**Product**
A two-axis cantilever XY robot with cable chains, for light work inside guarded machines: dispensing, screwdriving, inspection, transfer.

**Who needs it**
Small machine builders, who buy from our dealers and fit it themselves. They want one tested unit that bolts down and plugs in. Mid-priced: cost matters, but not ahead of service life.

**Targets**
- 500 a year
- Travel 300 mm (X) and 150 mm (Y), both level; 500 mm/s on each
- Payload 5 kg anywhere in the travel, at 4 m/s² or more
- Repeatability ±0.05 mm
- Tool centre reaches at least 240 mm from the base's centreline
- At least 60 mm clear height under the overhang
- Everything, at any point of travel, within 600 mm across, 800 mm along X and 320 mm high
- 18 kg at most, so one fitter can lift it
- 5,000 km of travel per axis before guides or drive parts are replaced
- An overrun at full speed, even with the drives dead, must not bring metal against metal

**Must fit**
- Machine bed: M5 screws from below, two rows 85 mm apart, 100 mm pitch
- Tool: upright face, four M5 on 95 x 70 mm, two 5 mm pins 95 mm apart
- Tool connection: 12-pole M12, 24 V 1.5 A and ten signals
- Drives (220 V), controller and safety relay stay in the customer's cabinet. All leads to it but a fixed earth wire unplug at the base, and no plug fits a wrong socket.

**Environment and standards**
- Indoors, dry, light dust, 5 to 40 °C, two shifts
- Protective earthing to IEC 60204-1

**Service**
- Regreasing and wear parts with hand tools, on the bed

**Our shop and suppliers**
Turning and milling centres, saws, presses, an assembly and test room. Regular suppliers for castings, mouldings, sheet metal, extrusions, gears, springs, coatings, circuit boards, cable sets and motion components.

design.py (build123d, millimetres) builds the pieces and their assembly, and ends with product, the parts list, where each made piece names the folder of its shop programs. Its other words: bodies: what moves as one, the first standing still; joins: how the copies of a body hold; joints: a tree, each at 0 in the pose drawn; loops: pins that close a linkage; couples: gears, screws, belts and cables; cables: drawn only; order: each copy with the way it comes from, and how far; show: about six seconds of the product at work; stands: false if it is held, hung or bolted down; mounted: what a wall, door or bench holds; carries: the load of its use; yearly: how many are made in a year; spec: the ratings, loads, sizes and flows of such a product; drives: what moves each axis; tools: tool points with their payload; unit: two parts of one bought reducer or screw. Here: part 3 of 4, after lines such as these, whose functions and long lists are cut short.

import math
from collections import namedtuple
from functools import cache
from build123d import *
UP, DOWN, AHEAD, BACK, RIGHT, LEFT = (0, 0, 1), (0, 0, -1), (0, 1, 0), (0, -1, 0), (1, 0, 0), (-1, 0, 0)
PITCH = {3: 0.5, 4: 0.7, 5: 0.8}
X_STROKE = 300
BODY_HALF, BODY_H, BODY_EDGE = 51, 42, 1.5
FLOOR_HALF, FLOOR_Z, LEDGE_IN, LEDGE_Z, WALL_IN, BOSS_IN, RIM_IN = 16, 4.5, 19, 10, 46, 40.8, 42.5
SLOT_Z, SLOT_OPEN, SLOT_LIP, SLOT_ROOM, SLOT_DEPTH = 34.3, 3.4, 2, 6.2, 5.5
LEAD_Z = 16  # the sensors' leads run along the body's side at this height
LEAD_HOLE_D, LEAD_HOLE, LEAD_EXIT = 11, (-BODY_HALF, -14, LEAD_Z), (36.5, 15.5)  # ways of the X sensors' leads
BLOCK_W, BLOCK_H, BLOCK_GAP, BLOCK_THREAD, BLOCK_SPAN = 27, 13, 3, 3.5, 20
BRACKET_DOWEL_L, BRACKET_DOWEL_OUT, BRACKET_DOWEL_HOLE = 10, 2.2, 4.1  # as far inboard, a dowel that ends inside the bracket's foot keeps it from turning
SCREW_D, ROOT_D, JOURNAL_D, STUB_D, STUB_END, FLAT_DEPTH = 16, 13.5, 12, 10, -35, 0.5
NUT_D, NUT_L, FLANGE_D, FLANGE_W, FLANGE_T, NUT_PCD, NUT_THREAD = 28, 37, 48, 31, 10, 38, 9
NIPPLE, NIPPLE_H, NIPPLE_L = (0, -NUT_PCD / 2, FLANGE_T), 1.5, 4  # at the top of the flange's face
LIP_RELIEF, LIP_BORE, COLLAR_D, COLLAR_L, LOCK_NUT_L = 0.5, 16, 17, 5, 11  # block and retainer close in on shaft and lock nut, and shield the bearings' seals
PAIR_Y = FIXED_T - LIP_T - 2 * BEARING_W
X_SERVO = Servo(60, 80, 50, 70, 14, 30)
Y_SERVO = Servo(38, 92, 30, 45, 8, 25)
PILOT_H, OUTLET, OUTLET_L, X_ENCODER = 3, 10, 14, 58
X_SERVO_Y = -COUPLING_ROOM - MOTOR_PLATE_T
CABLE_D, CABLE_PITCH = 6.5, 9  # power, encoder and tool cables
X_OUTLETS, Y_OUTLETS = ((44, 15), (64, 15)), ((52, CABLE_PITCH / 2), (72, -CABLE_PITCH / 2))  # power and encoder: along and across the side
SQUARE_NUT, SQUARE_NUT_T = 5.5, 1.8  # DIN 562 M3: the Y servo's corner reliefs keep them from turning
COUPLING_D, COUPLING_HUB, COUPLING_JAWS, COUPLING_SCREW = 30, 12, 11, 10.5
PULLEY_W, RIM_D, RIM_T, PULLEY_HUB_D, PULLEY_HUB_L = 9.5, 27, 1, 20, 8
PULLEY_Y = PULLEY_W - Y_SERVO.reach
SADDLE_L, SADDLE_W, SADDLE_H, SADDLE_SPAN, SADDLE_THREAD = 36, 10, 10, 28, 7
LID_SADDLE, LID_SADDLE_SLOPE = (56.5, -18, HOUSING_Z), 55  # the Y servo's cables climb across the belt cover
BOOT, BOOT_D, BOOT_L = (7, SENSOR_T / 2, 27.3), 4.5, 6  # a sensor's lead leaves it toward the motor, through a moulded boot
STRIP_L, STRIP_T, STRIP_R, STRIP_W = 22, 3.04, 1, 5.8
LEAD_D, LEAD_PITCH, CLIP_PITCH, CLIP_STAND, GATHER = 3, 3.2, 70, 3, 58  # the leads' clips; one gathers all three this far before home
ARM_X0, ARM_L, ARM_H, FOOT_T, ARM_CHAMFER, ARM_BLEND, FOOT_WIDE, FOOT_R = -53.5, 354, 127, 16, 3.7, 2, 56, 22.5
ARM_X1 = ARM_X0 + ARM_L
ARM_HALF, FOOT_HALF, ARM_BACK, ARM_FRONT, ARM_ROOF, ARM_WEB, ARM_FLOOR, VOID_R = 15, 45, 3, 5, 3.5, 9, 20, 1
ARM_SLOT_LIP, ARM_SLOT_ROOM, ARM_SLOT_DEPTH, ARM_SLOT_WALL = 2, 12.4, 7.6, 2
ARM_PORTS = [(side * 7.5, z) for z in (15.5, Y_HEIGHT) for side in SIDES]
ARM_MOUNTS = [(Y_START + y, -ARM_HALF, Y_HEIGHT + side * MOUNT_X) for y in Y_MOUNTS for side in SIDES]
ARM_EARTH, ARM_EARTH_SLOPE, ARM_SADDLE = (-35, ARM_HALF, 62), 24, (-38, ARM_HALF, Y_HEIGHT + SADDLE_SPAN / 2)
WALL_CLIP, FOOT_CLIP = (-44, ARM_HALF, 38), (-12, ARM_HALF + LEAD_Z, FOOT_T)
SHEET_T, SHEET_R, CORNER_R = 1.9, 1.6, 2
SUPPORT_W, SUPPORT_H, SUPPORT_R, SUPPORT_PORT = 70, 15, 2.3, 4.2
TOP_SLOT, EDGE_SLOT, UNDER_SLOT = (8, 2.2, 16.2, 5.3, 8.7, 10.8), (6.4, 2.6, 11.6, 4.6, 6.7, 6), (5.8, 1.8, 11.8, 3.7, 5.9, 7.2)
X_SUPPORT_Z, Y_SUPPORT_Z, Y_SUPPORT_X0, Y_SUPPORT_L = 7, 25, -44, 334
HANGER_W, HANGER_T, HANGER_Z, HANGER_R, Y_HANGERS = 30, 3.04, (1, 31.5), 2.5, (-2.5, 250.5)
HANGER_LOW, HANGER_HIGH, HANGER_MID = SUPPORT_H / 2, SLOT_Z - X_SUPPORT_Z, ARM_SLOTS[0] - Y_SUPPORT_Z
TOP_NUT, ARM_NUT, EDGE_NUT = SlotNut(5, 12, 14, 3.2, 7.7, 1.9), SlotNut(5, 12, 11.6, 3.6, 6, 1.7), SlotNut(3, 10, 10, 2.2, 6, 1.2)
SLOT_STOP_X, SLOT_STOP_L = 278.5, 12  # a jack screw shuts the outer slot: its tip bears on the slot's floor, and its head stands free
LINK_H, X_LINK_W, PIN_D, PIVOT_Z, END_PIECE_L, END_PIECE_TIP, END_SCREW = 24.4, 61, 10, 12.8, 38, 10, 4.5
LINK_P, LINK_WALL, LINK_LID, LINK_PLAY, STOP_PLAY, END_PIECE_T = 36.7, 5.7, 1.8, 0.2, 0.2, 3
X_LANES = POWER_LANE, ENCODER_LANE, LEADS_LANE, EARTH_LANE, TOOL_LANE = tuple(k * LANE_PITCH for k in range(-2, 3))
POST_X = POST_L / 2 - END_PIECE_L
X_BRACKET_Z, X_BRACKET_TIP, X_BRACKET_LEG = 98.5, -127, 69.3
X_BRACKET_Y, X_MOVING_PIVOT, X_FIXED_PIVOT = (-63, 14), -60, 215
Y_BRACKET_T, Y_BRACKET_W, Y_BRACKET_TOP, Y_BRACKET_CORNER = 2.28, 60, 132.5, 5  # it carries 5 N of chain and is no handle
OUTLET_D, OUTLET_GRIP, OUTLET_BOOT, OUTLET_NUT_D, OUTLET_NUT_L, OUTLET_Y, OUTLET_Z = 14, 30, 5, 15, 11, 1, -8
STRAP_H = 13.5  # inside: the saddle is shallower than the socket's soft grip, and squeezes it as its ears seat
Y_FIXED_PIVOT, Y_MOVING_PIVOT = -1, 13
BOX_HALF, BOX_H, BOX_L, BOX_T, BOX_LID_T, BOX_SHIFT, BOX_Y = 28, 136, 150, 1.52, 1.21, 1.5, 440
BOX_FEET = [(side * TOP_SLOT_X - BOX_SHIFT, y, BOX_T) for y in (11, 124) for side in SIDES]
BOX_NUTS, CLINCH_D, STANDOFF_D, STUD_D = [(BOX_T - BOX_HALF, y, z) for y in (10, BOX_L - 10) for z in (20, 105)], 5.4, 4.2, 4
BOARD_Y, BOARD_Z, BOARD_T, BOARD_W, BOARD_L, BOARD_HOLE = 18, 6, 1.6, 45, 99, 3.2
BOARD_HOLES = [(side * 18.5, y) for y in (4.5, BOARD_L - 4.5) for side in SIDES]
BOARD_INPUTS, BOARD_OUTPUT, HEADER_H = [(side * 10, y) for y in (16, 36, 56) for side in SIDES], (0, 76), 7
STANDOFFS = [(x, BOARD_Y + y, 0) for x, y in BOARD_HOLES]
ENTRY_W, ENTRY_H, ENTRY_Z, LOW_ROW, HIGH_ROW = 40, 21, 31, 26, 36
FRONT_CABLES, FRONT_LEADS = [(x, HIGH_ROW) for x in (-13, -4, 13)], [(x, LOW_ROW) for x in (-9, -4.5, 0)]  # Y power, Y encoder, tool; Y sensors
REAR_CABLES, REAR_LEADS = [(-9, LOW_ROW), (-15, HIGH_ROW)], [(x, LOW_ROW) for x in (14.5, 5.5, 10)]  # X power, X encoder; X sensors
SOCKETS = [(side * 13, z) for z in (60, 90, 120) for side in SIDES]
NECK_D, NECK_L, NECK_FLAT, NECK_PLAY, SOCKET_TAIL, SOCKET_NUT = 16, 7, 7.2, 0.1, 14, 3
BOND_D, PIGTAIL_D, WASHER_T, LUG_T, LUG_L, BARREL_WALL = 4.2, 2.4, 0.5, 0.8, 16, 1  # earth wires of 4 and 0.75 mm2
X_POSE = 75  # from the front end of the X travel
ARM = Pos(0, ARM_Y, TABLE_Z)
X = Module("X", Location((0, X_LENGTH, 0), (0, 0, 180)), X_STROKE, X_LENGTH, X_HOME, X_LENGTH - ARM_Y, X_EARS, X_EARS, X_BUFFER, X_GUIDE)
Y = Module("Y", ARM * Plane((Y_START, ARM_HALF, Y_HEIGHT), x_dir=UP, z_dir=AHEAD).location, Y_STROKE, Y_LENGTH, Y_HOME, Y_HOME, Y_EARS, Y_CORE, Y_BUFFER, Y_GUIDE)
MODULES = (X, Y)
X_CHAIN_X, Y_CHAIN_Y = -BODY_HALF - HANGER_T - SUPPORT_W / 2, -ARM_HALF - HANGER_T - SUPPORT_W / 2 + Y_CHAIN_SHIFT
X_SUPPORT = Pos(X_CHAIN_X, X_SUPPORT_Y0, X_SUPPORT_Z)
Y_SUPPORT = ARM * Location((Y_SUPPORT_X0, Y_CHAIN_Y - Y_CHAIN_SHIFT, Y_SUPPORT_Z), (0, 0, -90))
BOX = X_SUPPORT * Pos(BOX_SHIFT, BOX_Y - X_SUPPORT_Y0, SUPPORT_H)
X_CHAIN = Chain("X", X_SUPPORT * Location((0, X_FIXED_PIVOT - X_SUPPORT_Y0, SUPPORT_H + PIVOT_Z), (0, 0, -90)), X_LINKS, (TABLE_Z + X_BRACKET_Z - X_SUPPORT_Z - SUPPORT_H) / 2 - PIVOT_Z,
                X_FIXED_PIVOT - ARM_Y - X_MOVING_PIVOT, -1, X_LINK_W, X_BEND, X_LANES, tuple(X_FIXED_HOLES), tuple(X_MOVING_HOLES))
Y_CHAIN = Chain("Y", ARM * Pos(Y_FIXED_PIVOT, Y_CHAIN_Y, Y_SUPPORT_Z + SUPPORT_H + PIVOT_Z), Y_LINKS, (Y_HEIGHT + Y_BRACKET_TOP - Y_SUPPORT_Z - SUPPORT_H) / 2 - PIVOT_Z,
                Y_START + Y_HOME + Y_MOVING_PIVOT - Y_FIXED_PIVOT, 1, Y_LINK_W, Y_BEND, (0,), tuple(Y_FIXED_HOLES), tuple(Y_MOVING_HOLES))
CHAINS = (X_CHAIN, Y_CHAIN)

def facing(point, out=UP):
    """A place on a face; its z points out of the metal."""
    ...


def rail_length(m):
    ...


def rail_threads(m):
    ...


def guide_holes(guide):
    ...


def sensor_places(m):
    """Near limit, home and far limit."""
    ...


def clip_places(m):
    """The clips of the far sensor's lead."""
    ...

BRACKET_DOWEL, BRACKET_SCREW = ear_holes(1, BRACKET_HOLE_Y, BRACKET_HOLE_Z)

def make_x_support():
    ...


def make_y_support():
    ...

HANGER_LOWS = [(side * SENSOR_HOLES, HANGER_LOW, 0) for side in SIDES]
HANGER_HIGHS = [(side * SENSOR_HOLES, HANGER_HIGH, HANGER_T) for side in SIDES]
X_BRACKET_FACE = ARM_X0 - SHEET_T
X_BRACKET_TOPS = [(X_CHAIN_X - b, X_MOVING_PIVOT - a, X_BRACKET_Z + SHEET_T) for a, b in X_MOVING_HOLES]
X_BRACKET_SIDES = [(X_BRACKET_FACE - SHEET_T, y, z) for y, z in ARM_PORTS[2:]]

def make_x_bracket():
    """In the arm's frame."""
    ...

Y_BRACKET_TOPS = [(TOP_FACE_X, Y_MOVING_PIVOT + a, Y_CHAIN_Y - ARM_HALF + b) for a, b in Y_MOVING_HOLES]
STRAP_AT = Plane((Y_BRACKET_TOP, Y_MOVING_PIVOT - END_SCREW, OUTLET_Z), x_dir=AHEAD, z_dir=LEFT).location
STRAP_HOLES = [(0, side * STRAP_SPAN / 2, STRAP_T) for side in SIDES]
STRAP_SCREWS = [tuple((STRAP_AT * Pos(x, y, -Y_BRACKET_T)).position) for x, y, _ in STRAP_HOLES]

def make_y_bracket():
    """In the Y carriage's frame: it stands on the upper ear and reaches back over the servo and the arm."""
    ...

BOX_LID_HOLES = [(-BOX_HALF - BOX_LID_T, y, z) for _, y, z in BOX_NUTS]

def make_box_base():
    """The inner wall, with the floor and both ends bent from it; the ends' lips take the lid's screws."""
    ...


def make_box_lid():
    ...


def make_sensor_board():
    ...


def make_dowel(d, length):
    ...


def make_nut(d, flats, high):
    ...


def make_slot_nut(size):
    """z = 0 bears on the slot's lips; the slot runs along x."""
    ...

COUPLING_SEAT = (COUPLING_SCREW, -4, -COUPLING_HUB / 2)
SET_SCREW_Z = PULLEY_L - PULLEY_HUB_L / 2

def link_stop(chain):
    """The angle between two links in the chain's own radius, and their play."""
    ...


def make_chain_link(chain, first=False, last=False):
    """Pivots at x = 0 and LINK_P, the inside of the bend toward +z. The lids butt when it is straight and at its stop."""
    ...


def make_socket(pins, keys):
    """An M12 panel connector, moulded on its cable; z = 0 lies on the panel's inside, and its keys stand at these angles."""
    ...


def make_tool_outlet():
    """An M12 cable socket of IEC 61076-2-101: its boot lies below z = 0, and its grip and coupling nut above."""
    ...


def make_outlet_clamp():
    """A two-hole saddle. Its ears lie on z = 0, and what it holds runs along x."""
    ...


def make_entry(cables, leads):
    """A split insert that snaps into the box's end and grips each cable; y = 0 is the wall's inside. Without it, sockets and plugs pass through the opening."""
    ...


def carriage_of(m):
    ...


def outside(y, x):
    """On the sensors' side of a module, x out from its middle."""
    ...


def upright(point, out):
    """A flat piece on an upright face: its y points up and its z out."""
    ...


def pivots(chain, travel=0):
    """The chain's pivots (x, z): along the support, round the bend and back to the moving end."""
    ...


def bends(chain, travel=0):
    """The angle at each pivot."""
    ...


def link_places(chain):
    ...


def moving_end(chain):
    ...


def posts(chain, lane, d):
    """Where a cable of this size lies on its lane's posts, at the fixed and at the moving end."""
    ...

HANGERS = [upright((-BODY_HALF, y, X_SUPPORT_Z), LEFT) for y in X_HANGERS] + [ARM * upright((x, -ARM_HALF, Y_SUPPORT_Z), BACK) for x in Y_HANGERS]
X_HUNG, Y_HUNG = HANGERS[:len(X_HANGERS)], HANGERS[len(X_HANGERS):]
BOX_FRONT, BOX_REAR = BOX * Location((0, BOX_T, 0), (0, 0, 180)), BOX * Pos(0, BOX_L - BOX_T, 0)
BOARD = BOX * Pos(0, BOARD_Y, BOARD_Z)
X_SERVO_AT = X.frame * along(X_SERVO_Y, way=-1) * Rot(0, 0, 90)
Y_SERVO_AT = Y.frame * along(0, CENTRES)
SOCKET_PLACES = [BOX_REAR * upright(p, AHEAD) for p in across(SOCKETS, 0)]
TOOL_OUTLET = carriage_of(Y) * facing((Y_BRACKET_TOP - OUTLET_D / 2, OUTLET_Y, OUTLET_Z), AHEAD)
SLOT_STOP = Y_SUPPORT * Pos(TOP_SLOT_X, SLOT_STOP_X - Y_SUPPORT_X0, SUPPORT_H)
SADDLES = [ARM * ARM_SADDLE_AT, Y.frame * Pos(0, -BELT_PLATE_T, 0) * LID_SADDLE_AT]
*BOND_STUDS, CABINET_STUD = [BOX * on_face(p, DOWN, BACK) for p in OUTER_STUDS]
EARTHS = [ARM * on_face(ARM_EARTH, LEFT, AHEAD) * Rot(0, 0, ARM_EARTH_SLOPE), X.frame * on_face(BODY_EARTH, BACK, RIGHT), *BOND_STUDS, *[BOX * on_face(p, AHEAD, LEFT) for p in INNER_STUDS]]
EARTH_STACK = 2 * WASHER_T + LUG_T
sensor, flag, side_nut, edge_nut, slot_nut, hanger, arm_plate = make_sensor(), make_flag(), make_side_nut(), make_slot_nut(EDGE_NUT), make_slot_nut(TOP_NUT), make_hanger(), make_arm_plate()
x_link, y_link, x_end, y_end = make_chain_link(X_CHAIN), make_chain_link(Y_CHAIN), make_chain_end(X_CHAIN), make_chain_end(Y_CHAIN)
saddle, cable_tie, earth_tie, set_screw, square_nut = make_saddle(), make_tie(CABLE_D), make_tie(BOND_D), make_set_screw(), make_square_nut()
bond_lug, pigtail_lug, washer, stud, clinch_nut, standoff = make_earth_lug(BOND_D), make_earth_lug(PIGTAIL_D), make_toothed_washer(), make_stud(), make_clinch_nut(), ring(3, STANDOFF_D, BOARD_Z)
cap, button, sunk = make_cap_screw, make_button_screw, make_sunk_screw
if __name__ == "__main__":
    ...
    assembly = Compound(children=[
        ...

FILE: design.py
        *[ARM * facing((x, ARM_HALF - ARM_FRONT, z), BACK) * cap(5, 14) for x, _, z in ARM_MOUNTS],  # Module screw
        *[ARM * upright((x, 0, 0), RIGHT) * arm_plate for x in (X_BRACKET_FACE, ARM_X1)],  # Arm plate
        *[ARM * facing((X_BRACKET_FACE, y, z), LEFT) * button(4, 10) for y, z in ARM_PORTS[:2]],  # Arm plate screw
        *[ARM * facing((ARM_X1 + SHEET_T, y, z), RIGHT) * button(4, 10) for y, z in ARM_PORTS],  # Arm plate screw
        ARM * make_x_bracket(),  # X chain bracket-1
        *[ARM * facing(p, LEFT) * button(4, 12) for p in X_BRACKET_SIDES],  # X bracket screw
        carriage_of(Y) * make_y_bracket(),  # Y chain bracket-1
        carriage_of(Y) * facing(BRACKET_SCREW, RIGHT) * Pos(0, 0, Y_BRACKET_T) * cap(4, 10),  # Y bracket screw-1
        carriage_of(Y) * facing(BRACKET_DOWEL, RIGHT) * Pos(0, 0, BRACKET_DOWEL_OUT - BRACKET_DOWEL_L) * make_dowel(4, BRACKET_DOWEL_L),  # Y bracket dowel-1
        X_SUPPORT * make_x_support(),  # X support-1
        Y_SUPPORT * make_y_support(),  # Y support-1
        *[at * hanger for at in HANGERS],  # Hanger
        *[at * Location((x, y, HANGER_T + EDGE_SLOT[1]), (180, 0, 0)) * edge_nut for at in HANGERS for x, y, _ in HANGER_LOWS],  # Edge nut
        *[at * facing(p, DOWN) * sunk(8) for at in HANGERS for p in HANGER_LOWS],  # Hanger screw
        *[at * facing(p) * sunk(8) for at in X_HUNG for p in HANGER_HIGHS],  # Hanger screw
        *[at * Pos(0, HANGER_HIGH, -SLOT_LIP - STRIP_T) * side_nut for at in X_HUNG],  # Side nut
        *[at * Pos(0, HANGER_MID, HANGER_T) * button(5, 10) for at in Y_HUNG],  # Arm slot screw
        *[BOX * Pos(p) * button(5, 8) for p in BOX_FEET],  # Slot screw
        *[at * Pos(0, HANGER_MID, -ARM_SLOT_LIP) * make_slot_nut(ARM_NUT) for at in Y_HUNG],  # Arm slot nut
        *[BOX * Location((x, y, -TOP_SLOT[1]), (0, 0, 90)) * slot_nut for x, y, _ in BOX_FEET],  # Slot nut
        *[c.frame * Pos(x, y, -PIVOT_Z - TOP_SLOT[1]) * slot_nut for c in CHAINS for x, y in c.fixed_holes],  # Slot nut
        SLOT_STOP * Location((0, 0, -TOP_SLOT[1]), (0, 0, 90)) * slot_nut,  # Slot nut
        SLOT_STOP * Pos(0, 0, SLOT_STOP_L - TOP_SLOT[4]) * button(5, SLOT_STOP_L),  # Slot stop screw-1
        *[at * x_end for at in (X_CHAIN.frame, moving_end(X_CHAIN))],  # X chain end piece
        *[at * y_end for at in (Y_CHAIN.frame, moving_end(Y_CHAIN))],  # Y chain end piece
        *[c.frame * Pos(x, y, END_PIECE_T - PIVOT_Z) * button(5, 10) for c in CHAINS for x, y in c.fixed_holes],  # Chain screw
        *[ARM * Pos(p) * button(5, 10) for p in X_BRACKET_TOPS],  # Chain screw
        *[carriage_of(Y) * facing(p, RIGHT) * button(5, 10) for p in Y_BRACKET_TOPS],  # Chain screw
        *[moving_end(c) * Pos(x, y, END_PIECE_T - PIVOT_Z) * make_nut(5, 8, 4.7) for c in CHAINS for x, y in c.moving_holes],  # Chain nut
        *[posts(X_CHAIN, lane, CABLE_D)[end] * cable_tie for end in (0, 1) for lane in X_LANES if lane != EARTH_LANE],  # Cable tie
        *[at * cable_tie for at in posts(Y_CHAIN, 0, CABLE_D)],  # Cable tie
        *[at * earth_tie for at in posts(X_CHAIN, EARTH_LANE, BOND_D)],  # Earth tie
        link_places(X_CHAIN)[0] * make_chain_link(X_CHAIN, first=True),  # X chain first link-1
        *[at * x_link for at in link_places(X_CHAIN)[1:-1]],  # X chain link
        link_places(X_CHAIN)[-1] * make_chain_link(X_CHAIN, last=True),  # X chain last link-1
        link_places(Y_CHAIN)[0] * make_chain_link(Y_CHAIN, first=True),  # Y chain first link-1
        *[at * y_link for at in link_places(Y_CHAIN)[1:-1]],  # Y chain link
        link_places(Y_CHAIN)[-1] * make_chain_link(Y_CHAIN, last=True),  # Y chain last link-1
        BOX * make_box_base(),  # Box base-1
        BOX * make_box_lid(),  # Box lid-1
        *[BOX * facing(p, RIGHT) * clinch_nut for p in BOX_NUTS],  # Box nut
        *[BOX * facing(p, LEFT) * washer for p in BOX_LID_HOLES],  # Box washer
        *[BOX * facing(p, LEFT) * Pos(0, 0, WASHER_T) * button(4, 8) for p in BOX_LID_HOLES],  # Box screw
        *[BOX * Pos(p) * standoff for p in STANDOFFS],  # Standoff
        BOARD * make_sensor_board(),  # Sensor board-1
        *[BOARD * Pos(x, y, BOARD_T) * button(3, 6) for x, y in BOARD_HOLES],  # Board screw
        BOX_FRONT * make_entry(*[[(-x, z) for x, z in ways] for ways in (FRONT_CABLES, FRONT_LEADS)]),  # Front cable entry-1
        BOX_REAR * make_entry(REAR_CABLES, REAR_LEADS),  # Rear cable entry-1
        SOCKET_PLACES[0] * make_socket(5, (90, 200)),  # Y power socket-1
        SOCKET_PLACES[1] * make_socket(4, (90, 180)),  # X power socket-1
        SOCKET_PLACES[2] * make_socket(5, (45,)),  # Y encoder socket-1
        SOCKET_PLACES[3] * make_socket(5, (20, 70)),  # X encoder socket-1
        SOCKET_PLACES[4] * make_socket(8, (45,)),  # Sensor socket-1
        SOCKET_PLACES[5] * make_socket(12, (45,)),  # Tool inlet-1
        *[at * Location((0, 0, BOX_T), (0, 0, 30)) * make_nut(NECK_D, 19, SOCKET_NUT) for at in SOCKET_PLACES],  # Socket nut
        TOOL_OUTLET * make_tool_outlet(),  # Tool outlet-1
        carriage_of(Y) * STRAP_AT * make_outlet_clamp(),  # Outlet clamp-1
        *[carriage_of(Y) * facing(p, RIGHT) * button(5, 10) for p in STRAP_SCREWS],  # Outlet screw
        *[carriage_of(Y) * STRAP_AT * Pos(p) * make_nut(5, 8, 4.7) for p in STRAP_HOLES],  # Outlet nut
        *[at * Pos(0, 0, -BOX_T) * stud for at in (*EARTHS[2:], CABINET_STUD)],  # Earth stud
        *[at * Pos(0, 0, z) * washer for at in EARTHS for z in (0, WASHER_T + LUG_T)],  # Earth washer
        CABINET_STUD * washer,  # Earth washer
        *[at * Pos(0, 0, WASHER_T) * bond_lug for at in EARTHS[:4]],  # Earth lug
        *[at * Pos(0, 0, WASHER_T) * pigtail_lug for at in EARTHS[4:]],  # Socket earth lug
        *[at * Pos(0, 0, EARTH_STACK) * button(4, 8) for at in EARTHS[:2]],  # Earth screw
        *[at * Pos(0, 0, EARTH_STACK) * make_nut(4, 7, 3.2) for at in EARTHS[2:]],  # Earth nut
        CABINET_STUD * Pos(0, 0, WASHER_T) * make_nut(4, 7, 3.2),  # Earth nut
    ])

# ---------------------------------------------------------------- the product


def copies(piece, first, count=1):
    return [f"{piece}-{k}" for k in range(first, first + count)]


def of(m, piece, count=1):
    """The copies of a piece that both modules have, in one of them."""
    return copies(piece, 1 + MODULES.index(m) * count, count)


def rail_screws(m):
    return copies("Rail screw", 1 + MODULES.index(m) * len(rail_threads(X)), len(rail_threads(m)))


def lead_clips(m):
    return copies("Lead clip", 1 + MODULES.index(m) * len(clip_places(X)), len(clip_places(m)))


def links_of(chain):
    return [f"{chain.name} chain first link-1", *copies(f"{chain.name} chain link", 1, chain.links - 2), f"{chain.name} chain last link-1"]


def ties_of(chain, end):
    """The ties at a chain's fixed (0) or moving (1) end."""
    return [*copies("Cable tie", 1 + 4 * end, 4), f"Earth tie-{1 + end}"] if chain is X_CHAIN else [f"Cable tie-{9 + end}"]


def spot(place, point=(0, 0, 0)):
    return [round(v, 4) for v in (place * Pos(point)).position]


def way(place, direction):
    return [round(b - a, 4) for a, b in zip(place.position, (place * Pos(direction)).position)]


def made(name, material, finish):
    return {name: {"folder": name.lower().replace(" ", "_"), "material": material, "finish": finish}}


def thread(d, start, end, male=False, pitch=None):
    return {"male": male, "d": d, "pitch": pitch or PITCH[d], "from": list(start), "to": list(end)}


PROFILE, PLATE, SOFT_SHEET, SHEET, STRONG_SHEET = "aluminium 6063-T6", "aluminium 6061-T6", "aluminium 5052-H32", "steel DC01", "structural steel S355"
LIGHT, GREY, GREEN = "#a6a6a6 anodised aluminium", "#7c7c7c anodised aluminium", "#008100 anodised aluminium"
BALL_SCREW, PAIR = "ball screw 16 x 10, rolled C7, flanged nut", "sealed angular contact ball bearing 7001-2RZ (12 x 28 x 8), greased for life, of a matched and preloaded pair"
X_MOTOR, Y_MOTOR = "AC servo motor 200 W 220 V 1.6 A, 0.64 N m, 60 mm flange, 17-bit encoder", "AC servo motor 100 W 220 V 1.1 A, 0.32 N m, 38 mm flange, 17-bit encoder"
FLOATER = "sealed ball bearing 6000-2RS (10 x 26 x 8)"
COUPLING = "jaw coupling 30 x 35, 7.5 N m, clamp hubs 10 and 14"
STEEL = {"material": "steel", "finish": "steel"}
SOCKET_THREAD = [thread(NECK_D, (0, 0, 0), (0, 0, NECK_L), True, 1.5)]
TOOTHED_WASHER = {"bought": "toothed lock washer DIN 6798 A, M4", "material": "stainless spring steel 301", "finish": "stainless steel"}

pieces = {
    **made("X body", PROFILE, LIGHT), **made("Y body", PROFILE, LIGHT), **made("X cover", PROFILE, LIGHT), **made("Y cover", PROFILE, LIGHT),
    **made("X carriage", PROFILE, GREEN), **made("Y carriage", PROFILE, GREEN),
    **made("Fixed block", PLATE, LIGHT), **made("Float block", PLATE, LIGHT), **made("Retainer", "free-cutting steel 11SMnPb30", "blackened steel"),
    **made("End plate", PLATE, GREY), **made("Motor plate", PLATE, GREY), **made("Coupling housing", PLATE, LIGHT), **made("End cap", "ABS", "#a6a6a6 plastic"),
    **made("Belt plate", PLATE, GREY), **made("Belt cover", PLATE, GREY), **made("Motor clamp", PLATE, LIGHT),
    **made("Arm", PROFILE, GREY), **made("Arm plate", SHEET, "#7c7c7c paint"), **made("X chain bracket", STRONG_SHEET, "#7c7c7c paint"), **made("Y chain bracket", STRONG_SHEET, "#a6a6a6 paint"),
    **made("X support", PROFILE, LIGHT), **made("Y support", PROFILE, LIGHT), **made("Hanger", STRONG_SHEET, "zinc steel"),
    **made("Side nut", SHEET, "zinc steel"), **made("Flag", "stainless steel 304", "stainless steel"),
    **made("Box base", SOFT_SHEET, "aluminium"), **made("Box lid", SOFT_SHEET, "aluminium"), **made("Sensor board", "FR4", "green plastic"),
    **{f"{m.name} rail": {"bought": f"linear guide {m.guide.name}, light preload", **STEEL, "grams": round(0.65 * rail_length(m))} for m in MODULES},
    **{f"{m.name} guide block": {"bought": f"linear guide {m.guide.name}, light preload", **STEEL, "grams": m.guide.grams,
                                 "threads": [thread(3, (x, y, BLOCK_H), (x, y, BLOCK_H - BLOCK_THREAD)) for x, y in guide_holes(m.guide)]} for m in MODULES},
    **{f"{m.name} ball screw": {"bought": BALL_SCREW, **STEEL, "grams": grams, "threads": [thread(JOURNAL_D, (0, 0, PULLEY_Y), (0, 0, PAIR_Y + 1), True, 1)]} for m, grams in ((X, 710), (Y, 420))},
    "Ball nut": {"bought": BALL_SCREW, **STEEL, "grams": 170, "threads": [thread(4, NIPPLE, (*NIPPLE[:2], FLANGE_T - NIPPLE_L - 1))]},
    "Fixed bearing inner ring": {"bought": PAIR, **STEEL, "grams": 7},
    "Fixed bearing outer ring": {"bought": PAIR, **STEEL, "grams": 14},
    "Float bearing inner ring": {"bought": FLOATER, **STEEL, "grams": 6},
    "Float bearing outer ring": {"bought": FLOATER, **STEEL, "grams": 13},
    "Lock nut": {"bought": "bearing lock nut M12 x 1 with brass-padded set screw", "material": "steel", "finish": "blackened steel", "threads": [thread(JOURNAL_D, (0, 0, 0), (0, 0, LOCK_NUT_L), pitch=1)]},
    "Circlip": {"bought": "circlip DIN 471 10 x 1", "material": "spring steel", "finish": "blackened steel", "flexible": True},
    "Bumper": {"bought": "urethane push-in bumper 10 x 20, 95 Shore A, stem 5", "material": "TPU", "finish": "black rubber"},
    "Lead bush": {"bought": "push-in cable bush 11 x 9.6", "material": "TPE", "finish": "black rubber"},
    "Grease nipple": {"bought": "funnel-type grease nipple M4", "material": "brass", "finish": "brass", "threads": [thread(4, (0, 0, 0), (0, 0, -NIPPLE_L), True)]},
    "Sensor": {"bought": "slot photo sensor with moulded lead, 5 mm slot, NPN, 24 V 35 mA", "material": "PBT-GF30", "finish": "#567272 plastic", "grams": 3},
    "X servo": {"bought": X_MOTOR, "material": "aluminium", "finish": "#a6a6a6 paint", "grams": 920},
    "X servo shaft": {"bought": X_MOTOR, **STEEL},
    "Y servo": {"bought": Y_MOTOR, "material": "aluminium", "finish": "#a6a6a6 paint", "grams": 470},
    "Y servo nut": {"bought": "square nut DIN 562 M3", "material": "steel", "finish": "zinc steel", "threads": [thread(3, (0, 0, 0), (0, 0, SQUARE_NUT_T))]},
    "Y servo shaft": {"bought": Y_MOTOR, **STEEL},
    **{f"Coupling {end} hub": {"bought": COUPLING, "material": "aluminium", "finish": "aluminium", "threads": [thread(3, (COUPLING_SCREW, 0.6, COUPLING_SEAT[2]), (COUPLING_SCREW, 10, COUPLING_SEAT[2]))]} for end in ("screw", "motor")},
    "Coupling spider": {"bought": COUPLING, "material": "TPU", "finish": "red plastic"},
    **{name: {"bought": f"timing pulley HTD 24-3M-09 with one flange, bore {bore} H7", "material": "aluminium", "finish": "aluminium",
              "threads": [thread(4, (PULLEY_HUB_D / 2, 0, SET_SCREW_Z), (bore / 2, 0, SET_SCREW_Z))]} for name, bore in (("Motor pulley", Y_SERVO.shaft), ("Screw pulley", STUB_D))},
    "Belt": {"bought": "toothed belt HTD 252-3M-9", "material": "rubber CR", "finish": "black rubber"},
    **{f"{c.name} chain {part}": {"bought": f"cable chain 25 x {c.width}, closed, pitch {LINK_P}, R{c.bend}, with end pieces", "material": "PA6-GF30", "finish": "#80849a plastic" if part == "end piece" else "#141414 plastic"}
       for c in CHAINS for part in ("end piece", "first link", "link", "last link")},
    **{name: {"bought": f"T-slot nut M{size.d} with rib, for slot {round(size.rib)}", "material": "steel", "finish": "zinc steel", "threads": [thread(size.d, (0, 0, size.rise), (0, 0, -size.thick))]}
       for name, size in (("Slot nut", TOP_NUT), ("Arm slot nut", ARM_NUT), ("Edge nut", EDGE_NUT))},
    "Lead clip": {"bought": "self-adhesive cable clip for 3 mm", "material": "PA6", "finish": "black plastic"},
    "Wide lead clip": {"bought": "self-adhesive flat cable clip 10 x 3", "material": "PA6", "finish": "black plastic"},
    "Cable saddle": {"bought": "twin cable clamp 6.5", "material": "PP", "finish": "black plastic"},
    **{name: {"bought": "cable tie 100 x 2.5, cut off", "material": "PA6", "finish": "black plastic", "flexible": True} for name in ("Cable tie", "Earth tie")},
    "Front cable entry": {"bought": "split cable entry insert, 6 ways, with strain relief", "material": "TPE", "finish": "black rubber"},
    "Rear cable entry": {"bought": "split cable entry insert, 5 ways, with strain relief", "material": "TPE", "finish": "black rubber"},
    # No plug fits another's socket
    **{name: {"bought": f"M12 panel connector, rear mounting M16, {kind}", "material": "brass", "finish": "nickel", "grams": 15, "threads": SOCKET_THREAD} for name, kind in {
        "X power socket": "male, S-coded, 3 poles and earth, 630 V 12 A", "Y power socket": "male, K-coded, 4 poles and earth, 630 V 12 A",
        "X encoder socket": "male, B-coded, 5 poles, 60 V 4 A", "Y encoder socket": "male, A-coded, 5 poles, 60 V 4 A", "Sensor socket": "male, A-coded, 8 poles, 30 V 2 A",
        "Tool inlet": "male, A-coded, 12 poles, 30 V 1.5 A"}.items()},
    "Tool outlet": {"bought": "M12 cable socket, straight, moulded on, female, A-coded, 12 poles, 30 V 1.5 A", "material": "TPU", "finish": "black plastic", "grams": 15},
    "Outlet clamp": {"bought": f"two-hole saddle clip for 14 mm, 12 x 1, {STRAP_H} high inside", "material": "steel", "finish": "zinc steel"},
    "Socket nut": {"bought": "panel nut M16 x 1.5", "material": "brass", "finish": "nickel", "threads": [thread(NECK_D, (0, 0, 0), (0, 0, SOCKET_NUT), pitch=1.5)]},
    "Earth lug": {"bought": "ring terminal M4, 4 mm2", "material": "copper", "finish": "tin"},
    "Socket earth lug": {"bought": "ring terminal M4, 0.75 mm2", "material": "copper", "finish": "tin"},
    "Earth washer": TOOTHED_WASHER,
    "Box washer": TOOTHED_WASHER,
    **{name: {"bought": size, "finish": "steel" if size.startswith("ISO2338") else "zinc steel"} for size, names in {
        "ISO4762 M3x8": ["Rail screw", "Sensor screw"], "ISO4762 M3x10": ["End cap screw"], "ISO4762 M3x12": ["Coupling screw", "Saddle screw"],
        "ISO4762 M3x16": ["Tension screw"], "ISO4762 M3x20": ["Y servo screw"], "ISO4762 M3x25": ["Guide screw"], "ISO4762 M3x30": ["Belt cover screw"],
        "ISO4762 M4x10": ["Y bracket screw"], "ISO4762 M4x12": ["Flange screw", "End plate screw"], "ISO4762 M4x16": ["Drive plate screw"], "ISO4762 M4x40": ["Fixed block screw", "Float block screw"],
        "ISO4762 M5x14": ["Module screw"], "ISO4762 M5x16": ["X servo screw"], "ISO4762 M5x20": ["Arm screw"],
        "ISO7380 M3x6": ["Flag screw", "Board screw"], "ISO7380 M4x8": ["Earth screw", "Box screw"], "ISO7380 M4x10": ["Arm plate screw"], "ISO7380 M4x12": ["X bracket screw"],
        "ISO7380 M5x8": ["Slot screw"], "ISO7380 M5x10": ["Chain screw", "Arm slot screw", "Outlet screw"], "ISO7380 M5x12": ["Slot stop screw"],
        "ISO10642 M3x8": ["Hanger screw"], "ISO10642 M3x10": ["Cover screw", "Retainer screw"], "ISO4026 M4x5": ["Set screw"],
        "CLINCH M4": ["Box nut"], "STANDOFF M3x6": ["Standoff"], "STUD M4x10": ["Earth stud"],
        "ISO2338 4x10": ["Block dowel", "Y bracket dowel"], "ISO2338 5x12": ["Arm dowel"], "ISO4032 M4": ["Earth nut"], "ISO4032 M5": ["Chain nut", "Outlet nut"]}.items() for name in names},
}


def riding(m):
    """What travels with a module's carriage."""
    counts = (("Guide screw", 16), ("Bumper", 4), ("Grease nipple", 1), ("Ball nut", 1), ("Flange screw", 4), ("Flag", 1), ("Flag screw", 2))
    return [f"{m.name} carriage-1", *copies(f"{m.name} guide block", 1, 4), *[name for piece, count in counts for name in of(m, piece, count)]]


def turning(m):
    return [f"{m.name} ball screw-1", *of(m, "Fixed bearing inner ring", 2), *of(m, "Float bearing inner ring"), *of(m, "Lock nut"), *of(m, "Circlip")]


def standing(m):
    counts = (("Cover screw", 4), ("Fixed block", 1), ("Fixed block screw", 2), ("Block dowel", 4), ("Fixed bearing outer ring", 2), ("Retainer", 1), ("Retainer screw", 4), ("Float block", 1),
              ("Float block screw", 2), ("Float bearing outer ring", 1), ("Sensor", 3), ("Sensor screw", 6), ("Side nut", 3), ("Wide lead clip", 1), ("Drive plate screw", 4))
    return [f"{m.name} body-1", f"{m.name} cover-1", *copies(f"{m.name} rail", 1, 2), *rail_screws(m), *lead_clips(m), *[name for piece, count in counts for name in of(m, piece, count)]]


def link_body(chain, k):
    """The body of link k; before the first and after the last link, the bodies that the chain joins."""
    ends = ("base", "arm") if chain is X_CHAIN else ("arm", "tool")
    return ends[0] if k < 0 else ends[1] if k == chain.links else f"{chain.name} link {k + 1}"


bodies = {
    "base": standing(X),
    "arm": [*riding(X), *standing(Y), "End cap-1", *copies("End cap screw", 1, 4), "Belt plate-1", "Y servo-1", "Motor clamp-1", *copies("Y servo screw", 1, 4), *copies("Y servo nut", 1, 4),
            "Tension screw-1", "Belt-1", "Belt cover-1", *copies("Belt cover screw", 1, 4), *copies("Cable saddle", 1, 2), *copies("Saddle screw", 1, 4), *copies("Wide lead clip", 3, 2),
            "Arm-1", *copies("Arm screw", 1, 4), *copies("Arm dowel", 1, 4), *copies("Module screw", 1, 4),
            *copies("Arm plate", 1, 2), *copies("Arm plate screw", 1, 6), "X chain bracket-1", *copies("X bracket screw", 1, 2), "Y support-1", *copies("Hanger", 4, 2), *copies("Edge nut", 7, 4),
            *copies("Hanger screw", 7, 4), *copies("Arm slot screw", 1, 2), *copies("Arm slot nut", 1, 2), *copies("Slot nut", 7, 3), "Slot stop screw-1", "X chain end piece-2", "Y chain end piece-1",
            *copies("Chain screw", 3, 4), *copies("Chain nut", 1, 2), *ties_of(X_CHAIN, 1), *ties_of(Y_CHAIN, 0), "Earth lug-1", *copies("Earth washer", 1, 2), "Earth screw-1"],
    "tool": [*riding(Y), "Y chain bracket-1", "Y bracket screw-1", "Y bracket dowel-1", "Y chain end piece-2", *copies("Chain screw", 7, 2), *copies("Chain nut", 3, 2), *ties_of(Y_CHAIN, 1),
             "Tool outlet-1", "Outlet clamp-1", *copies("Outlet screw", 1, 2), *copies("Outlet nut", 1, 2)],
    "X spindle": [*turning(X), "X servo shaft-1", "Coupling screw hub-1", "Coupling motor hub-1", "Coupling spider-1", *copies("Coupling screw", 1, 2)],
    "Y spindle": [*turning(Y), "Screw pulley-1", "Set screw-2"],
    "Y rotor": ["Y servo shaft-1", "Motor pulley-1", "Set screw-1"],
    **{link_body(c, k): [name] for c in CHAINS for k, name in enumerate(links_of(c))},
}


def module_joins(m):
    screw = f"{m.name} ball screw-1"
    return [*[[name, screw, "press"] for name in of(m, "Fixed bearing inner ring", 2) + of(m, "Float bearing inner ring")],
            [*of(m, "Circlip"), screw, "snap"], *[[name, f"{m.name} body-1", "glue"] for name in lead_clips(m) + of(m, "Wide lead clip")],
            *[[name, f"{m.name} body-1", "press"] for name in of(m, "Block dowel", 4)], *[[name, f"{m.name} carriage-1", "press"] for name in of(m, "Bumper", 4)]]


joins = [*module_joins(X), *module_joins(Y),
         *[[name, owner, "press"] for name, owner in zip(copies("Arm dowel", 1, 4), ("X carriage-1", "X carriage-1", "Y body-1", "Y body-1"))],
         ["Y bracket dowel-1", "Y carriage-1", "press"], ["Outlet clamp-1", "Tool outlet-1", "clamp"],
         ["Coupling screw hub-1", "X ball screw-1", "clamp"], ["Coupling motor hub-1", "X servo shaft-1", "clamp"], ["Coupling housing-1", "Motor plate-1", "press"],
         ["Lead bush-1", "X body-1", "press"], ["Lead bush-2", "Motor plate-1", "press"], *[[name, "Arm-1", "glue"] for name in copies("Wide lead clip", 3, 2)],
         *[[name, f"{c.name} chain end piece-{1 + end}", "tie"] for c in CHAINS for end in (0, 1) for name in ties_of(c, end)],
         *[[name, "Box base-1", "press"] for name in copies("Box nut", 1, 4) + copies("Standoff", 1, 4) + copies("Earth stud", 1, 5)],
         ["Front cable entry-1", "Box base-1", "snap"], ["Rear cable entry-1", "Box base-1", "snap"]]


def pivot_at(chain, k):
    x, z = pivots(chain)[k]
    return spot(chain.frame, (x, 0, z))


CLOSING = {X_CHAIN.name: 6, Y_CHAIN.name: 10}  # each chain hangs from both its ends, and closes at this pivot in the bend


def chain_hinges(chain):
    closing = CLOSING[chain.name]
    return [{"name": f"{chain.name} pivot {k}", "type": "hinge", "on": link_body(chain, k - 1 if k < closing else k), "moves": link_body(chain, k if k < closing else k - 1),
             "at": pivot_at(chain, k), "axis": way(chain.frame, BACK if k < closing else AHEAD), "range": [-bend, round(link_stop(chain), 3) - bend], "limp": True}
            for k, bend in enumerate(bends(chain)) if k != closing]


def rolled(chain, start, end):
    """How the pivots stand after a move; the two neighbours that are rolling into or out of the bend follow by themselves."""
    before, after, drawn = bends(chain, start), bends(chain, end), bends(chain)
    hinges = [k for k in range(chain.links + 1) if k != CLOSING[chain.name]]
    rolling = min(zip(hinges, hinges[1:]), key=lambda pair: max(abs(before[k] + after[k] - link_stop(chain)) for k in pair))
    return {f"{chain.name} pivot {k}": round(after[k] - drawn[k], 3) for k in hinges if k not in rolling}


def trace_path(corners, seconds):
    """The tool's path through these corners (X, Y), a quarter of a link's length at a time."""
    stations = [corners[0]]
    for (x0, y0), (x1, y1) in zip(corners, corners[1:]):
        steps = round(4 * max(abs(x1 - x0), abs(y1 - y0)) / LINK_P)
        stations += [(x0 + (x1 - x0) * k / steps, y0 + (y1 - y0) * k / steps) for k in range(1, steps + 1)]
    return [{"move": {"X": b[0], "Y": b[1], **rolled(X_CHAIN, a[0], b[0]), **rolled(Y_CHAIN, a[1], b[1])}, "seconds": seconds, "steady": True} for a, b in zip(stations, stations[1:])]


def put(names, direction=None, travel=None, frame=Location()):
    names = [names] if isinstance(names, str) else names
    return {"put": names, "from": way(frame, direction), "travel": travel} if direction else {"put": names}


def module_groups(m):
    """The fixed bearing, and the screw with its carriage and both blocks, are built on the bench."""
    at, bumpers, dowel = m.frame, of(m, "Bumper", 4), [put("Y bracket dowel-1", UP, 12)] if m is Y else []
    pair = list(zip(of(m, "Fixed bearing inner ring", 2), of(m, "Fixed bearing outer ring", 2)))
    return [
        {"group": f"{m.name} fixed bearing", "steps": [put(of(m, "Fixed block")), put(list(pair[1]), BACK, 25, at), put(list(pair[0]), BACK, 20, at), put(of(m, "Retainer"), BACK, 10, at),
                                                       put(of(m, "Retainer screw", 4), BACK, 15, at)]},
        {"group": f"{m.name} drive", "steps": [put(f"{m.name} carriage-1"), *dowel, put(bumpers[:2], BACK, 25, at), put(bumpers[2:], AHEAD, 25, at),
                                               put([f"{m.name} ball screw-1", *of(m, "Ball nut")], AHEAD, m.carriage + m.ears, at), put(of(m, "Grease nipple"), AHEAD, 10, at),
                                               put(of(m, "Flange screw", 4), AHEAD, 25, at), put(f"@{m.name} fixed bearing", BACK, 60, at), put(of(m, "Lock nut"), BACK, 40, at),
                                               put(of(m, "Float bearing inner ring") + of(m, "Float bearing outer ring"), AHEAD, 15, at), put(of(m, "Circlip"), AHEAD, 8, at),
                                               put(of(m, "Float block"), AHEAD, 20, at)]}]


def module_steps(m):
    at, blocks = m.frame, copies(f"{m.name} guide block", 1, 4)
    return [put(f"{m.name} body-1"), put(of(m, "Side nut", 3), AHEAD, m.length, at), put(copies(f"{m.name} rail", 1, 2), UP, 40, at), put(rail_screws(m), UP, 45, at),
            put(blocks, AHEAD, m.length - m.carriage + m.ears / 2 + 5, at), put(of(m, "Block dowel", 4), UP, 45, at), put(f"@{m.name} drive", UP, 50, at),
            put(of(m, "Guide screw", 16), UP, 55, at), put(of(m, "Fixed block screw", 2), UP, 65, at), put(of(m, "Float block screw", 2), UP, 65, at)]


def closing_steps(m):
    at = m.frame
    return [put(f"{m.name} cover-1", UP, 20, at), put(of(m, "Cover screw", 4), UP, 20, at), put(of(m, "Sensor", 3), LEFT, 20, at), put(of(m, "Sensor screw", 6), LEFT, 25, at),
            put(of(m, "Flag"), UP, 35, at), put(of(m, "Flag screw", 2), LEFT, 20, at), put(lead_clips(m) + of(m, "Wide lead clip"), LEFT, 10, at)]


def earthing(k, lug, fastener):
    """An earth joint: its lug lies between two toothed washers, which bite into the metal and lock the thread."""
    return [put(name, UP, 12, EARTHS[k]) for name in (f"Earth washer-{2 * k + 1}", lug, f"Earth washer-{2 * k + 2}", fastener)]


# The end cap's screws go in dry, at 0.2 N m, so that its ABS doesn't crack.
# Other screws without a toothed washer go in with medium thread locker. The carriage is pushed against the master rail's blocks as it is screwed down.
# The second rail is tightened with the carriage run to each end, and the ball nut's flange through the float block, with the carriage run up to it.
# The box's lid goes on last, when the cables are laid in and plugged. A cover comes off in service by lifting it 3 and sliding it out between the ears.
order = [
    *module_groups(X), *module_groups(Y),
    {"group": "coupling", "steps": [put("Coupling screw hub-1"), put("Coupling spider-1", AHEAD, 15), put("Coupling motor hub-1", AHEAD, 15)]},
    {"group": "X motor mount", "steps": [put("Motor plate-1"), put("Coupling housing-1", BACK, 12), put("Lead bush-2", AHEAD, 10)]},
    {"group": "Y motor", "steps": [put(["Y servo-1", "Y servo shaft-1"]), put("Motor pulley-1", LEFT, 25), put("Set screw-1", UP, 15)]},
    {"group": "Y bracket", "steps": [put("Y chain bracket-1"), put("Tool outlet-1", DOWN, 15), put("Outlet clamp-1", DOWN, 20), put(copies("Outlet screw", 1, 2), UP, 15), put(copies("Outlet nut", 1, 2), DOWN, 15)]},
    {"group": "Y module", "steps": [
        *module_steps(Y), put("@Y bracket", UP, 20), put("Y bracket screw-1", UP, 15),
        put("Belt plate-1", LEFT, 40), put(of(Y, "Drive plate screw", 4), LEFT, 25), put("Screw pulley-1", LEFT, 25), put("Set screw-2", UP, 15), put("@Y motor", RIGHT, 30),
        put("Motor clamp-1", LEFT, 25), put(copies("Y servo nut", 1, 2), DOWN, 8), put(copies("Y servo nut", 3, 2), UP, 8), put(copies("Y servo screw", 1, 4), LEFT, 25),
        {"put": ["Belt-1"], "in_place": "wound"},  # an endless belt, slipped over the pulleys with the servo slid inward
        put("Tension screw-1", UP, 25), put("Belt cover-1", LEFT, 30),
        put(copies("Belt cover screw", 1, 4), LEFT, 50), put("End cap-1", RIGHT, 15), put(copies("End cap screw", 1, 4), RIGHT, 20), *closing_steps(Y), put(copies("Arm dowel", 3, 2), BACK, 15)]},
    {"group": "X support", "steps": [put("X support-1"), put(copies("Edge nut", 1, 6), BACK, 520), put(copies("Hanger", 1, 3), RIGHT, 10), put(copies("Hanger screw", 1, 6), RIGHT, 15),
                                     put(copies("Slot nut", 5, 2), BACK, 230), put(copies("Slot nut", 1, 4), AHEAD, 155)]},
    {"group": "Y support", "steps": [put("Y support-1"), put(copies("Edge nut", 7, 4), RIGHT, 320), put(copies("Hanger", 4, 2), AHEAD, 10), put(copies("Hanger screw", 7, 4), AHEAD, 15),
                                     put(copies("Slot nut", 7, 2), LEFT, 45), put("Slot nut-9", RIGHT, 25), put("Slot stop screw-1", UP, 20)]},
    {"group": "wiring box", "steps": [
        put("Box base-1"), put(copies("Standoff", 1, 4), DOWN, 10), put(copies("Box nut", 1, 4), RIGHT, 5), put([*copies("Earth stud", 1, 2), "Earth stud-5"], AHEAD, 12), put(copies("Earth stud", 3, 2), RIGHT, 12),
        put([f"{m.name} {job} socket-1" for m in MODULES for job in ("power", "encoder")] + ["Sensor socket-1", "Tool inlet-1"], BACK, 20), put(copies("Socket nut", 1, 6), AHEAD, 20),
        put("Front cable entry-1", BACK, 10), put("Rear cable entry-1", AHEAD, 10), put("Sensor board-1", LEFT, 55), put(copies("Board screw", 1, 4), UP, 10),
        *earthing(2, "Earth lug-3", "Earth nut-1"), *earthing(3, "Earth lug-4", "Earth nut-2"), *earthing(4, "Socket earth lug-1", "Earth nut-3"), *earthing(5, "Socket earth lug-2", "Earth nut-4"),
        put("Earth washer-13", BACK, 12), put("Earth nut-5", BACK, 12)]},
    *module_steps(X), put(copies("Side nut", 7, 3), BACK, 545), put("@coupling", AHEAD, 50), put("Coupling screw-1", UP, 40), put("@X motor mount", AHEAD, 70), put(of(X, "Drive plate screw", 4), AHEAD, 25),
    put("Lead bush-1", RIGHT, 10), *earthing(1, "Earth lug-2", "Earth screw-2"),
    put(["X servo-1", "X servo shaft-1"], AHEAD, 35), put(copies("X servo screw", 1, 4), AHEAD, 95), put("Coupling screw-2", UP, 40), put("End plate-1", BACK, 10), put(copies("End plate screw", 1, 4), BACK, 20), *closing_steps(X),
    put("@X support", LEFT, 20), put(copies("Hanger screw", 11, 6), LEFT, 15), put("@wiring box", UP, 20), put(copies("Slot screw", 1, 4), UP, 12),
    put("X chain end piece-1", UP, 20), put(copies("Chain screw", 1, 2), UP, 25),
    put(copies("Arm dowel", 1, 2), UP, 15), put("Arm-1", UP, 15), put(copies("Arm screw", 1, 4), UP, 30), *earthing(0, "Earth lug-1", "Earth screw-1"), put("Wide lead clip-3", UP, 10), put("Wide lead clip-4", AHEAD, 10),
    put("@Y module", AHEAD, 40), put(copies("Module screw", 1, 4), BACK, 45), put(copies("Arm slot nut", 1, 2), RIGHT, 320), put("@Y support", BACK, 20), put(copies("Arm slot screw", 1, 2), BACK, 15),
    put("Arm plate-1", LEFT, 10), put("Arm plate-2", RIGHT, 10), put(copies("Arm plate screw", 1, 2), LEFT, 15), put(copies("Arm plate screw", 3, 4), RIGHT, 15),
    put("X chain bracket-1", LEFT, 10), put(copies("X bracket screw", 1, 2), LEFT, 18), put("X chain end piece-2", BACK, 60), put(copies("Chain screw", 5, 2), UP, 15), put(copies("Chain nut", 1, 2), DOWN, 25),
    put("Y chain end piece-1", UP, 20), put(copies("Chain screw", 3, 2), UP, 25),
    put("Y chain end piece-2", DOWN, 20), put(copies("Chain screw", 7, 2), UP, 15), put(copies("Chain nut", 3, 2), DOWN, 25),
    *[{"put": [name], "in_place": "opened"} for c in CHAINS for name in links_of(c)],  # a chain comes assembled, and springs over its end pieces' pins
    *[{"put": ties_of(c, end), "in_place": "tied"} for c in CHAINS for end in (0, 1)],
    put(copies("Cable saddle", 1, 2), AHEAD, 15), put(copies("Saddle screw", 1, 4), AHEAD, 20),
    put("Box lid-1", LEFT, 60), put(copies("Box washer", 1, 4), LEFT, 10), put(copies("Box screw", 1, 4), LEFT, 15),
]


def seen_from(frame, *points):
    return [(frame * Pos(p)).position for p in points]


def in_frame(frame, place, point=(0, 0, 0)):
    return tuple((frame.inverse() * place * Pos(point)).position)


def laid(body, corners, d):
    """A cable's points along these corners, with bends of a little over three diameters, or wider where they are slight."""
    ways = [(b - a).normalized() for a, b in zip(corners, corners[1:])]
    points = [(corners[0], ways[0])]
    for corner, before, after in zip(corners[1:], ways, ways[1:]):
        half = math.radians(before.get_angle(after)) / 2
        if half > 0.002:
            reach = max(3.1 * d * math.tan(half), 2)
            crown = corner + (after - before).normalized() * reach * math.tan(half / 2)
            points += [(corner - before * reach, before), (crown, (before + after).normalized()), (corner + after * reach, after)]
        else:
            points.append((corner, after))
    points.append((corners[-1], ways[-1]))
    apart = [p for p, q in zip(points, points[1:]) if (q[0] - p[0]).length > 1] + points[-1:]
    return [[body, [round(v, 2) for v in p], [round(v, 3) for v in w]] for p, w in apart]


def through_chain(chain, lane, rise=0):
    return [[link_body(chain, k), spot(at, (LINK_P / 2, lane, rise)), way(at, RIGHT)] for k, at in enumerate(link_places(chain))]


def tail(k, aside=(0, 0), back=0):
    """Where a cable leaves socket k of the box, or a place further back."""
    x, z = SOCKETS[k]
    return (x + aside[0], BOX_L - BOX_T - SOCKET_TAIL - back, z + aside[1])


def header(x, y, z=BOARD_Z + BOARD_T + HEADER_H):
    return (x, BOARD_Y + y, z)


def barrel(k, wire, out=-6):
    """On the axis of earth lug k, so far out of its mouth."""
    return EARTHS[k] * Pos(LUG_L + out, 0, WASHER_T + wire / 2 + BARREL_WALL)


def up_the_x_chain(inside, lane, rise, d, level_from, beyond):
    """From these corners in the box's frame to the X chain, through its lane, and on by the corners beyond, in the arm's frame."""
    x, z = X_CHAIN_X + lane, UPPER_RUN - rise
    base = seen_from(BOX, *inside, (lane - BOX_SHIFT, -level_from, PIVOT_Z + rise)) + seen_from(X_CHAIN.frame, (POST_X, lane, rise), (-5, lane, rise))
    arm = seen_from(ARM, *[(x, X_MOVING_PIVOT + y, z) for y in (5, -POST_X, END_PIECE_L + 5)], *beyond)
    return laid("base", base, d) + through_chain(X_CHAIN, lane, rise) + laid("arm", arm, d)


def from_socket(k, way_out, level, low):
    """From socket k down to a way of the front entry; level and low: the y where its slope begins and ends."""
    x, z = FRONT_CABLES[way_out]
    return [tail(k), (tail(k)[0], level, tail(k)[2]), (x, low, z), (x, -20, z)]


def y_servo_cable(k):
    """Power (0) or encoder (1): along the arm's face and across the belt cover, through both saddles."""
    (reach, offset), lane = Y_OUTLETS[k], (POWER_LANE, ENCODER_LANE)[k]
    end = in_frame(ARM, Y_SERVO_AT, (offset, -Y_SERVO.frame / 2 - OUTLET / 2, reach))
    _, near_y, near_z = in_frame(ARM, SADDLES[0], (0, -offset, SADDLE_H / 2))
    x, y, z = in_frame(ARM, SADDLES[1], (0, -offset, SADDLE_H / 2))
    slope, turn = math.tan(math.radians(LID_SADDLE_SLOPE)), -11
    climb = [(turn, y, z + (turn - x) * slope), (x, y, z), (x + (end[2] - z) / slope, y, end[2])]
    beyond = [(X_CHAIN_X + lane, near_y, near_z), (ARM_SADDLE[0], near_y, near_z), (turn, near_y, near_z), *climb, (64, y, end[2]), (84, *end[1:]), end]
    return up_the_x_chain(from_socket(2 * k, k, 85 - 25 * k, 45 - 25 * k), lane, 0, CABLE_D, 120, beyond)


def x_servo_cable(k):
    """Power (0) or encoder (1): a half turn inside the box, and behind the support's end to the servo."""
    (lane, z), (reach, offset), end = REAR_CABLES[k], X_OUTLETS[k], tail(1 + 2 * k, back=22)
    x, y, low = in_frame(BOX, X_SERVO_AT, (offset, -X_SERVO.frame / 2 - OUTLET, reach + OUTLET_L / 2))
    return laid("base", seen_from(BOX, tail(1 + 2 * k), end, (lane, end[1], z), (lane, y, z), (x - 26, y, low - 2), (x, y, low)), CABLE_D)


def from_sensor(m, k):
    """From a sensor's boot down into its lane under the others, and through the wide clip; the far one's lead runs through the single clips."""
    x, y, z = in_frame(m.frame, m.frame * outside(sensor_places(m)[k], BODY_HALF), (BOOT[0], BOOT[1] + BOOT_L, BOOT[2]))
    held, lane = -BODY_HALF - CLIP_STAND, LEAD_Z + (1 - k) * LEAD_PITCH
    clips = [*(reversed(clip_places(m)) if k == 2 else ()), m.home - GATHER]
    return [(x, y, z), (x, y - 5, z), (held, y - 23, lane), *[(held, clip, lane) for clip in clips]]


def y_sensor_lead(k):
    """Down the arm's face and along its foot; in the chain the three leads are one bundle."""
    (lane, z), plug, spread = FRONT_LEADS[k], BOARD_INPUTS[2 * k], (1 - k) * LEAD_PITCH
    aside, rise = ((-LEAD_D / 2, 0.9), (0, -1.7), (LEAD_D / 2, 0.9))[k]
    inside = [header(*plug), header(*plug, z), (lane, BOARD_Y + plug[1] - 22, z), (lane, -15, z)]
    x, y, level, on_foot = WALL_CLIP[0] - spread, ARM_HALF + CLIP_STAND, FOOT_T + CLIP_STAND, FOOT_CLIP[1] + spread
    module = [in_frame(ARM, Y.frame, p) for p in reversed(from_sensor(Y, k))]
    flat = X_CHAIN_X + LEADS_LANE - spread
    beyond = [(flat, X_MOVING_PIVOT + END_PIECE_L + 16, UPPER_RUN - rise), (flat, y, 70 - spread), (x, y, WALL_CLIP[2] + 10 - spread), (x, y, level + k * LEAD_PITCH),
              (FOOT_CLIP[0] - 8 - spread / 2, on_foot, level), (FOOT_CLIP[0] + 8, on_foot, level), (module[0][0] - 10, *module[0][1:]), *module]
    return up_the_x_chain(inside, LEADS_LANE + aside, rise, LEAD_D, 80, beyond)


def x_sensor_lead(k):
    """Into the body, under the coupling's housing, out through the motor plate and round to the box."""
    (lane, z), plug, spread = REAR_LEADS[k], BOARD_INPUTS[2 * k + 1], (1 - k) * LEAD_PITCH
    high, cross, low, out = LEAD_Z + spread, LEAD_HOLE[1] + 2 * spread, FLOOR_Z + 2.5, LEAD_EXIT[0] + spread
    turn = X_SERVO_Y - 39 + spread
    module = [*from_sensor(X, k), (-BODY_HALF - CLIP_STAND, LEAD_HOLE[1] + 28, high), (-BODY_HALF - 14, LEAD_HOLE[1], high), (-38, LEAD_HOLE[1], high), (-22, cross, LEDGE_Z + 4), (-8, cross, low),
              (8, cross, low), (21, cross, LEDGE_Z + 4), (out, cross, LEAD_EXIT[1]), (out, turn, LEAD_EXIT[1]), (BODY_HALF + 9, turn, LEAD_EXIT[1])]
    corners = seen_from(X.frame, *module)
    box = [(lane, corners[-1].Y - BOX_Y, z), (lane, BOARD_Y + plug[1] + 22, z), header(*plug, z), header(*plug)]
    return laid("base", corners + seen_from(BOX, *box), LEAD_D)


def sensor_cable():
    x, y, z = tail(4)
    return laid("base", seen_from(BOX, header(*BOARD_OUTPUT), header(*BOARD_OUTPUT, z - 10), (x, y - 18, z), (x, y, z)), 4.5)


def tool_cable():
    """A half turn leads it from the X chain down to the Y chain, and another from there to its socket."""
    lane, low, turn = X_CHAIN_X + TOOL_LANE, Y_SUPPORT_Z + SUPPORT_H + PIVOT_Z, X_MOVING_PIVOT + END_PIECE_L + 26
    beyond = [(lane, turn, UPPER_RUN), (lane - 24, turn, low), (lane - 24, Y_CHAIN_Y, low), *[(Y_FIXED_PIVOT + x, Y_CHAIN_Y, low) for x in (POST_X, -5)]]
    last = seen_from(moving_end(Y_CHAIN), (-5, 0, 0), (POST_X, 0, 0), (-END_PIECE_L - 22, 0, 0))
    end = (TOOL_OUTLET * Pos(0, 0, -OUTLET_BOOT)).position
    return (up_the_x_chain(from_socket(5, 2, 70, 20), TOOL_LANE, 0, CABLE_D, 120, beyond) + through_chain(Y_CHAIN, 0)
            + laid("tool", [*last, Vector(last[-1].X, end.Y, end.Z), end], CABLE_D))


def bonds():
    """From the box's outer studs to the arm and to the X body."""
    to_arm, to_body = ([in_frame(BOX, barrel(k, BOND_D, out)) for out in (-6, 12)] for k in (2, 3))
    reach = (ARM_EARTH[0] - X_CHAIN_X - EARTH_LANE) / math.cos(math.radians(ARM_EARTH_SLOPE)) - LUG_L
    return [up_the_x_chain(to_arm, EARTH_LANE, (BOND_D - CABLE_D) / 2, BOND_D, 130, [in_frame(ARM, barrel(0, BOND_D, out)) for out in (reach, -6)]),
            laid("base", seen_from(BOX, *to_body, (BOX_HALF - 1, -35, HIGH_ROW + 6)) + [barrel(1, BOND_D, out).position for out in (15, -6)], BOND_D)]


def pigtails():
    """From each power socket's earth contact to a stud of its own."""
    beside, (y_lug, x_lug) = (CABLE_D + PIGTAIL_D) / 2, ([in_frame(BOX, barrel(k, PIGTAIL_D, out)) for out in (reach, -6)] for k, reach in ((4, 28), (5, 10)))
    return [laid("base", seen_from(BOX, *corners), PIGTAIL_D) for corners in ([tail(0, (0, beside)), tail(0, (0, beside), 10), *y_lug], [tail(1, (beside, 0)), tail(1, (beside, 0), 12), *x_lug])]


UPPER_RUN = X_BRACKET_Z - PIVOT_Z
# Rails, all from the cabinet through the six M12 sockets of the wiring box, no two of which have the same code and poles:
#   X power: 220 V three-phase from the X drive, 1.6 A, peak 4.9 A; the X power socket, 4 x 0.75 mm2 with earth, screened, to the X servo.
#   Y power: 220 V three-phase from the Y drive, 1.1 A, peak 3.3 A; the Y power socket, 4 x 0.75 mm2 with earth, screened, through the X chain to the Y servo.
#   Encoders: 5 V 0.2 A and a serial pair from each drive; the X encoder socket to the X servo, the Y encoder socket through the X chain to the Y servo.
#   Sensors: 24 V 0.25 A from the cabinet's supply; the sensor socket to the sensor board, fused at 0.5 A, and one four-core lead to each of the six sensors.
#            Their outputs return to the controller's limit and home inputs.
#   Tool: 24 V 1.5 A and ten signals; the tool inlet, through both chains, to the tool outlet on the Y chain bracket.
#   Earth: the cabinet's fixed earth wire goes to a stud on the box's base, and so does the earth contact of each power socket. Wires of 4 mm2 lead
#          from two more studs to the X body and the arm, at threads that the anodising leaves bare. Toothed washers bond the box's lid.
#          The Y body is bolted to the arm on bare faces and threads; each servo has the earth of its own cable.
#   The drives' and the tool's fuses are in the cabinet, where the stop button and the guard switch cut both drives through a safety relay: they
#   brake at peak torque, and 50 ms later their torque is switched off safely. There are no holding brakes or fans. The robot works inside a guard.
cables = [
    *[{"d": CABLE_D, "finish": finish, "through": route(k)} for route in (x_servo_cable, y_servo_cable) for k, finish in enumerate(("black rubber", "dark grey rubber"))],
    *[{"d": LEAD_D, "finish": "dark grey rubber", "through": route(k)} for route in (x_sensor_lead, y_sensor_lead) for k in range(3)],
    {"d": 4.5, "finish": "dark grey rubber", "through": sensor_cable()},
    {"d": CABLE_D, "finish": "black rubber", "through": tool_cable()},
    *[{"d": d, "finish": "green rubber", "through": points} for d, wires in ((BOND_D, bonds()), (PIGTAIL_D, pigtails())) for points in wires],
]
FAR = X_STROKE - X_POSE
PAYLOAD = 5
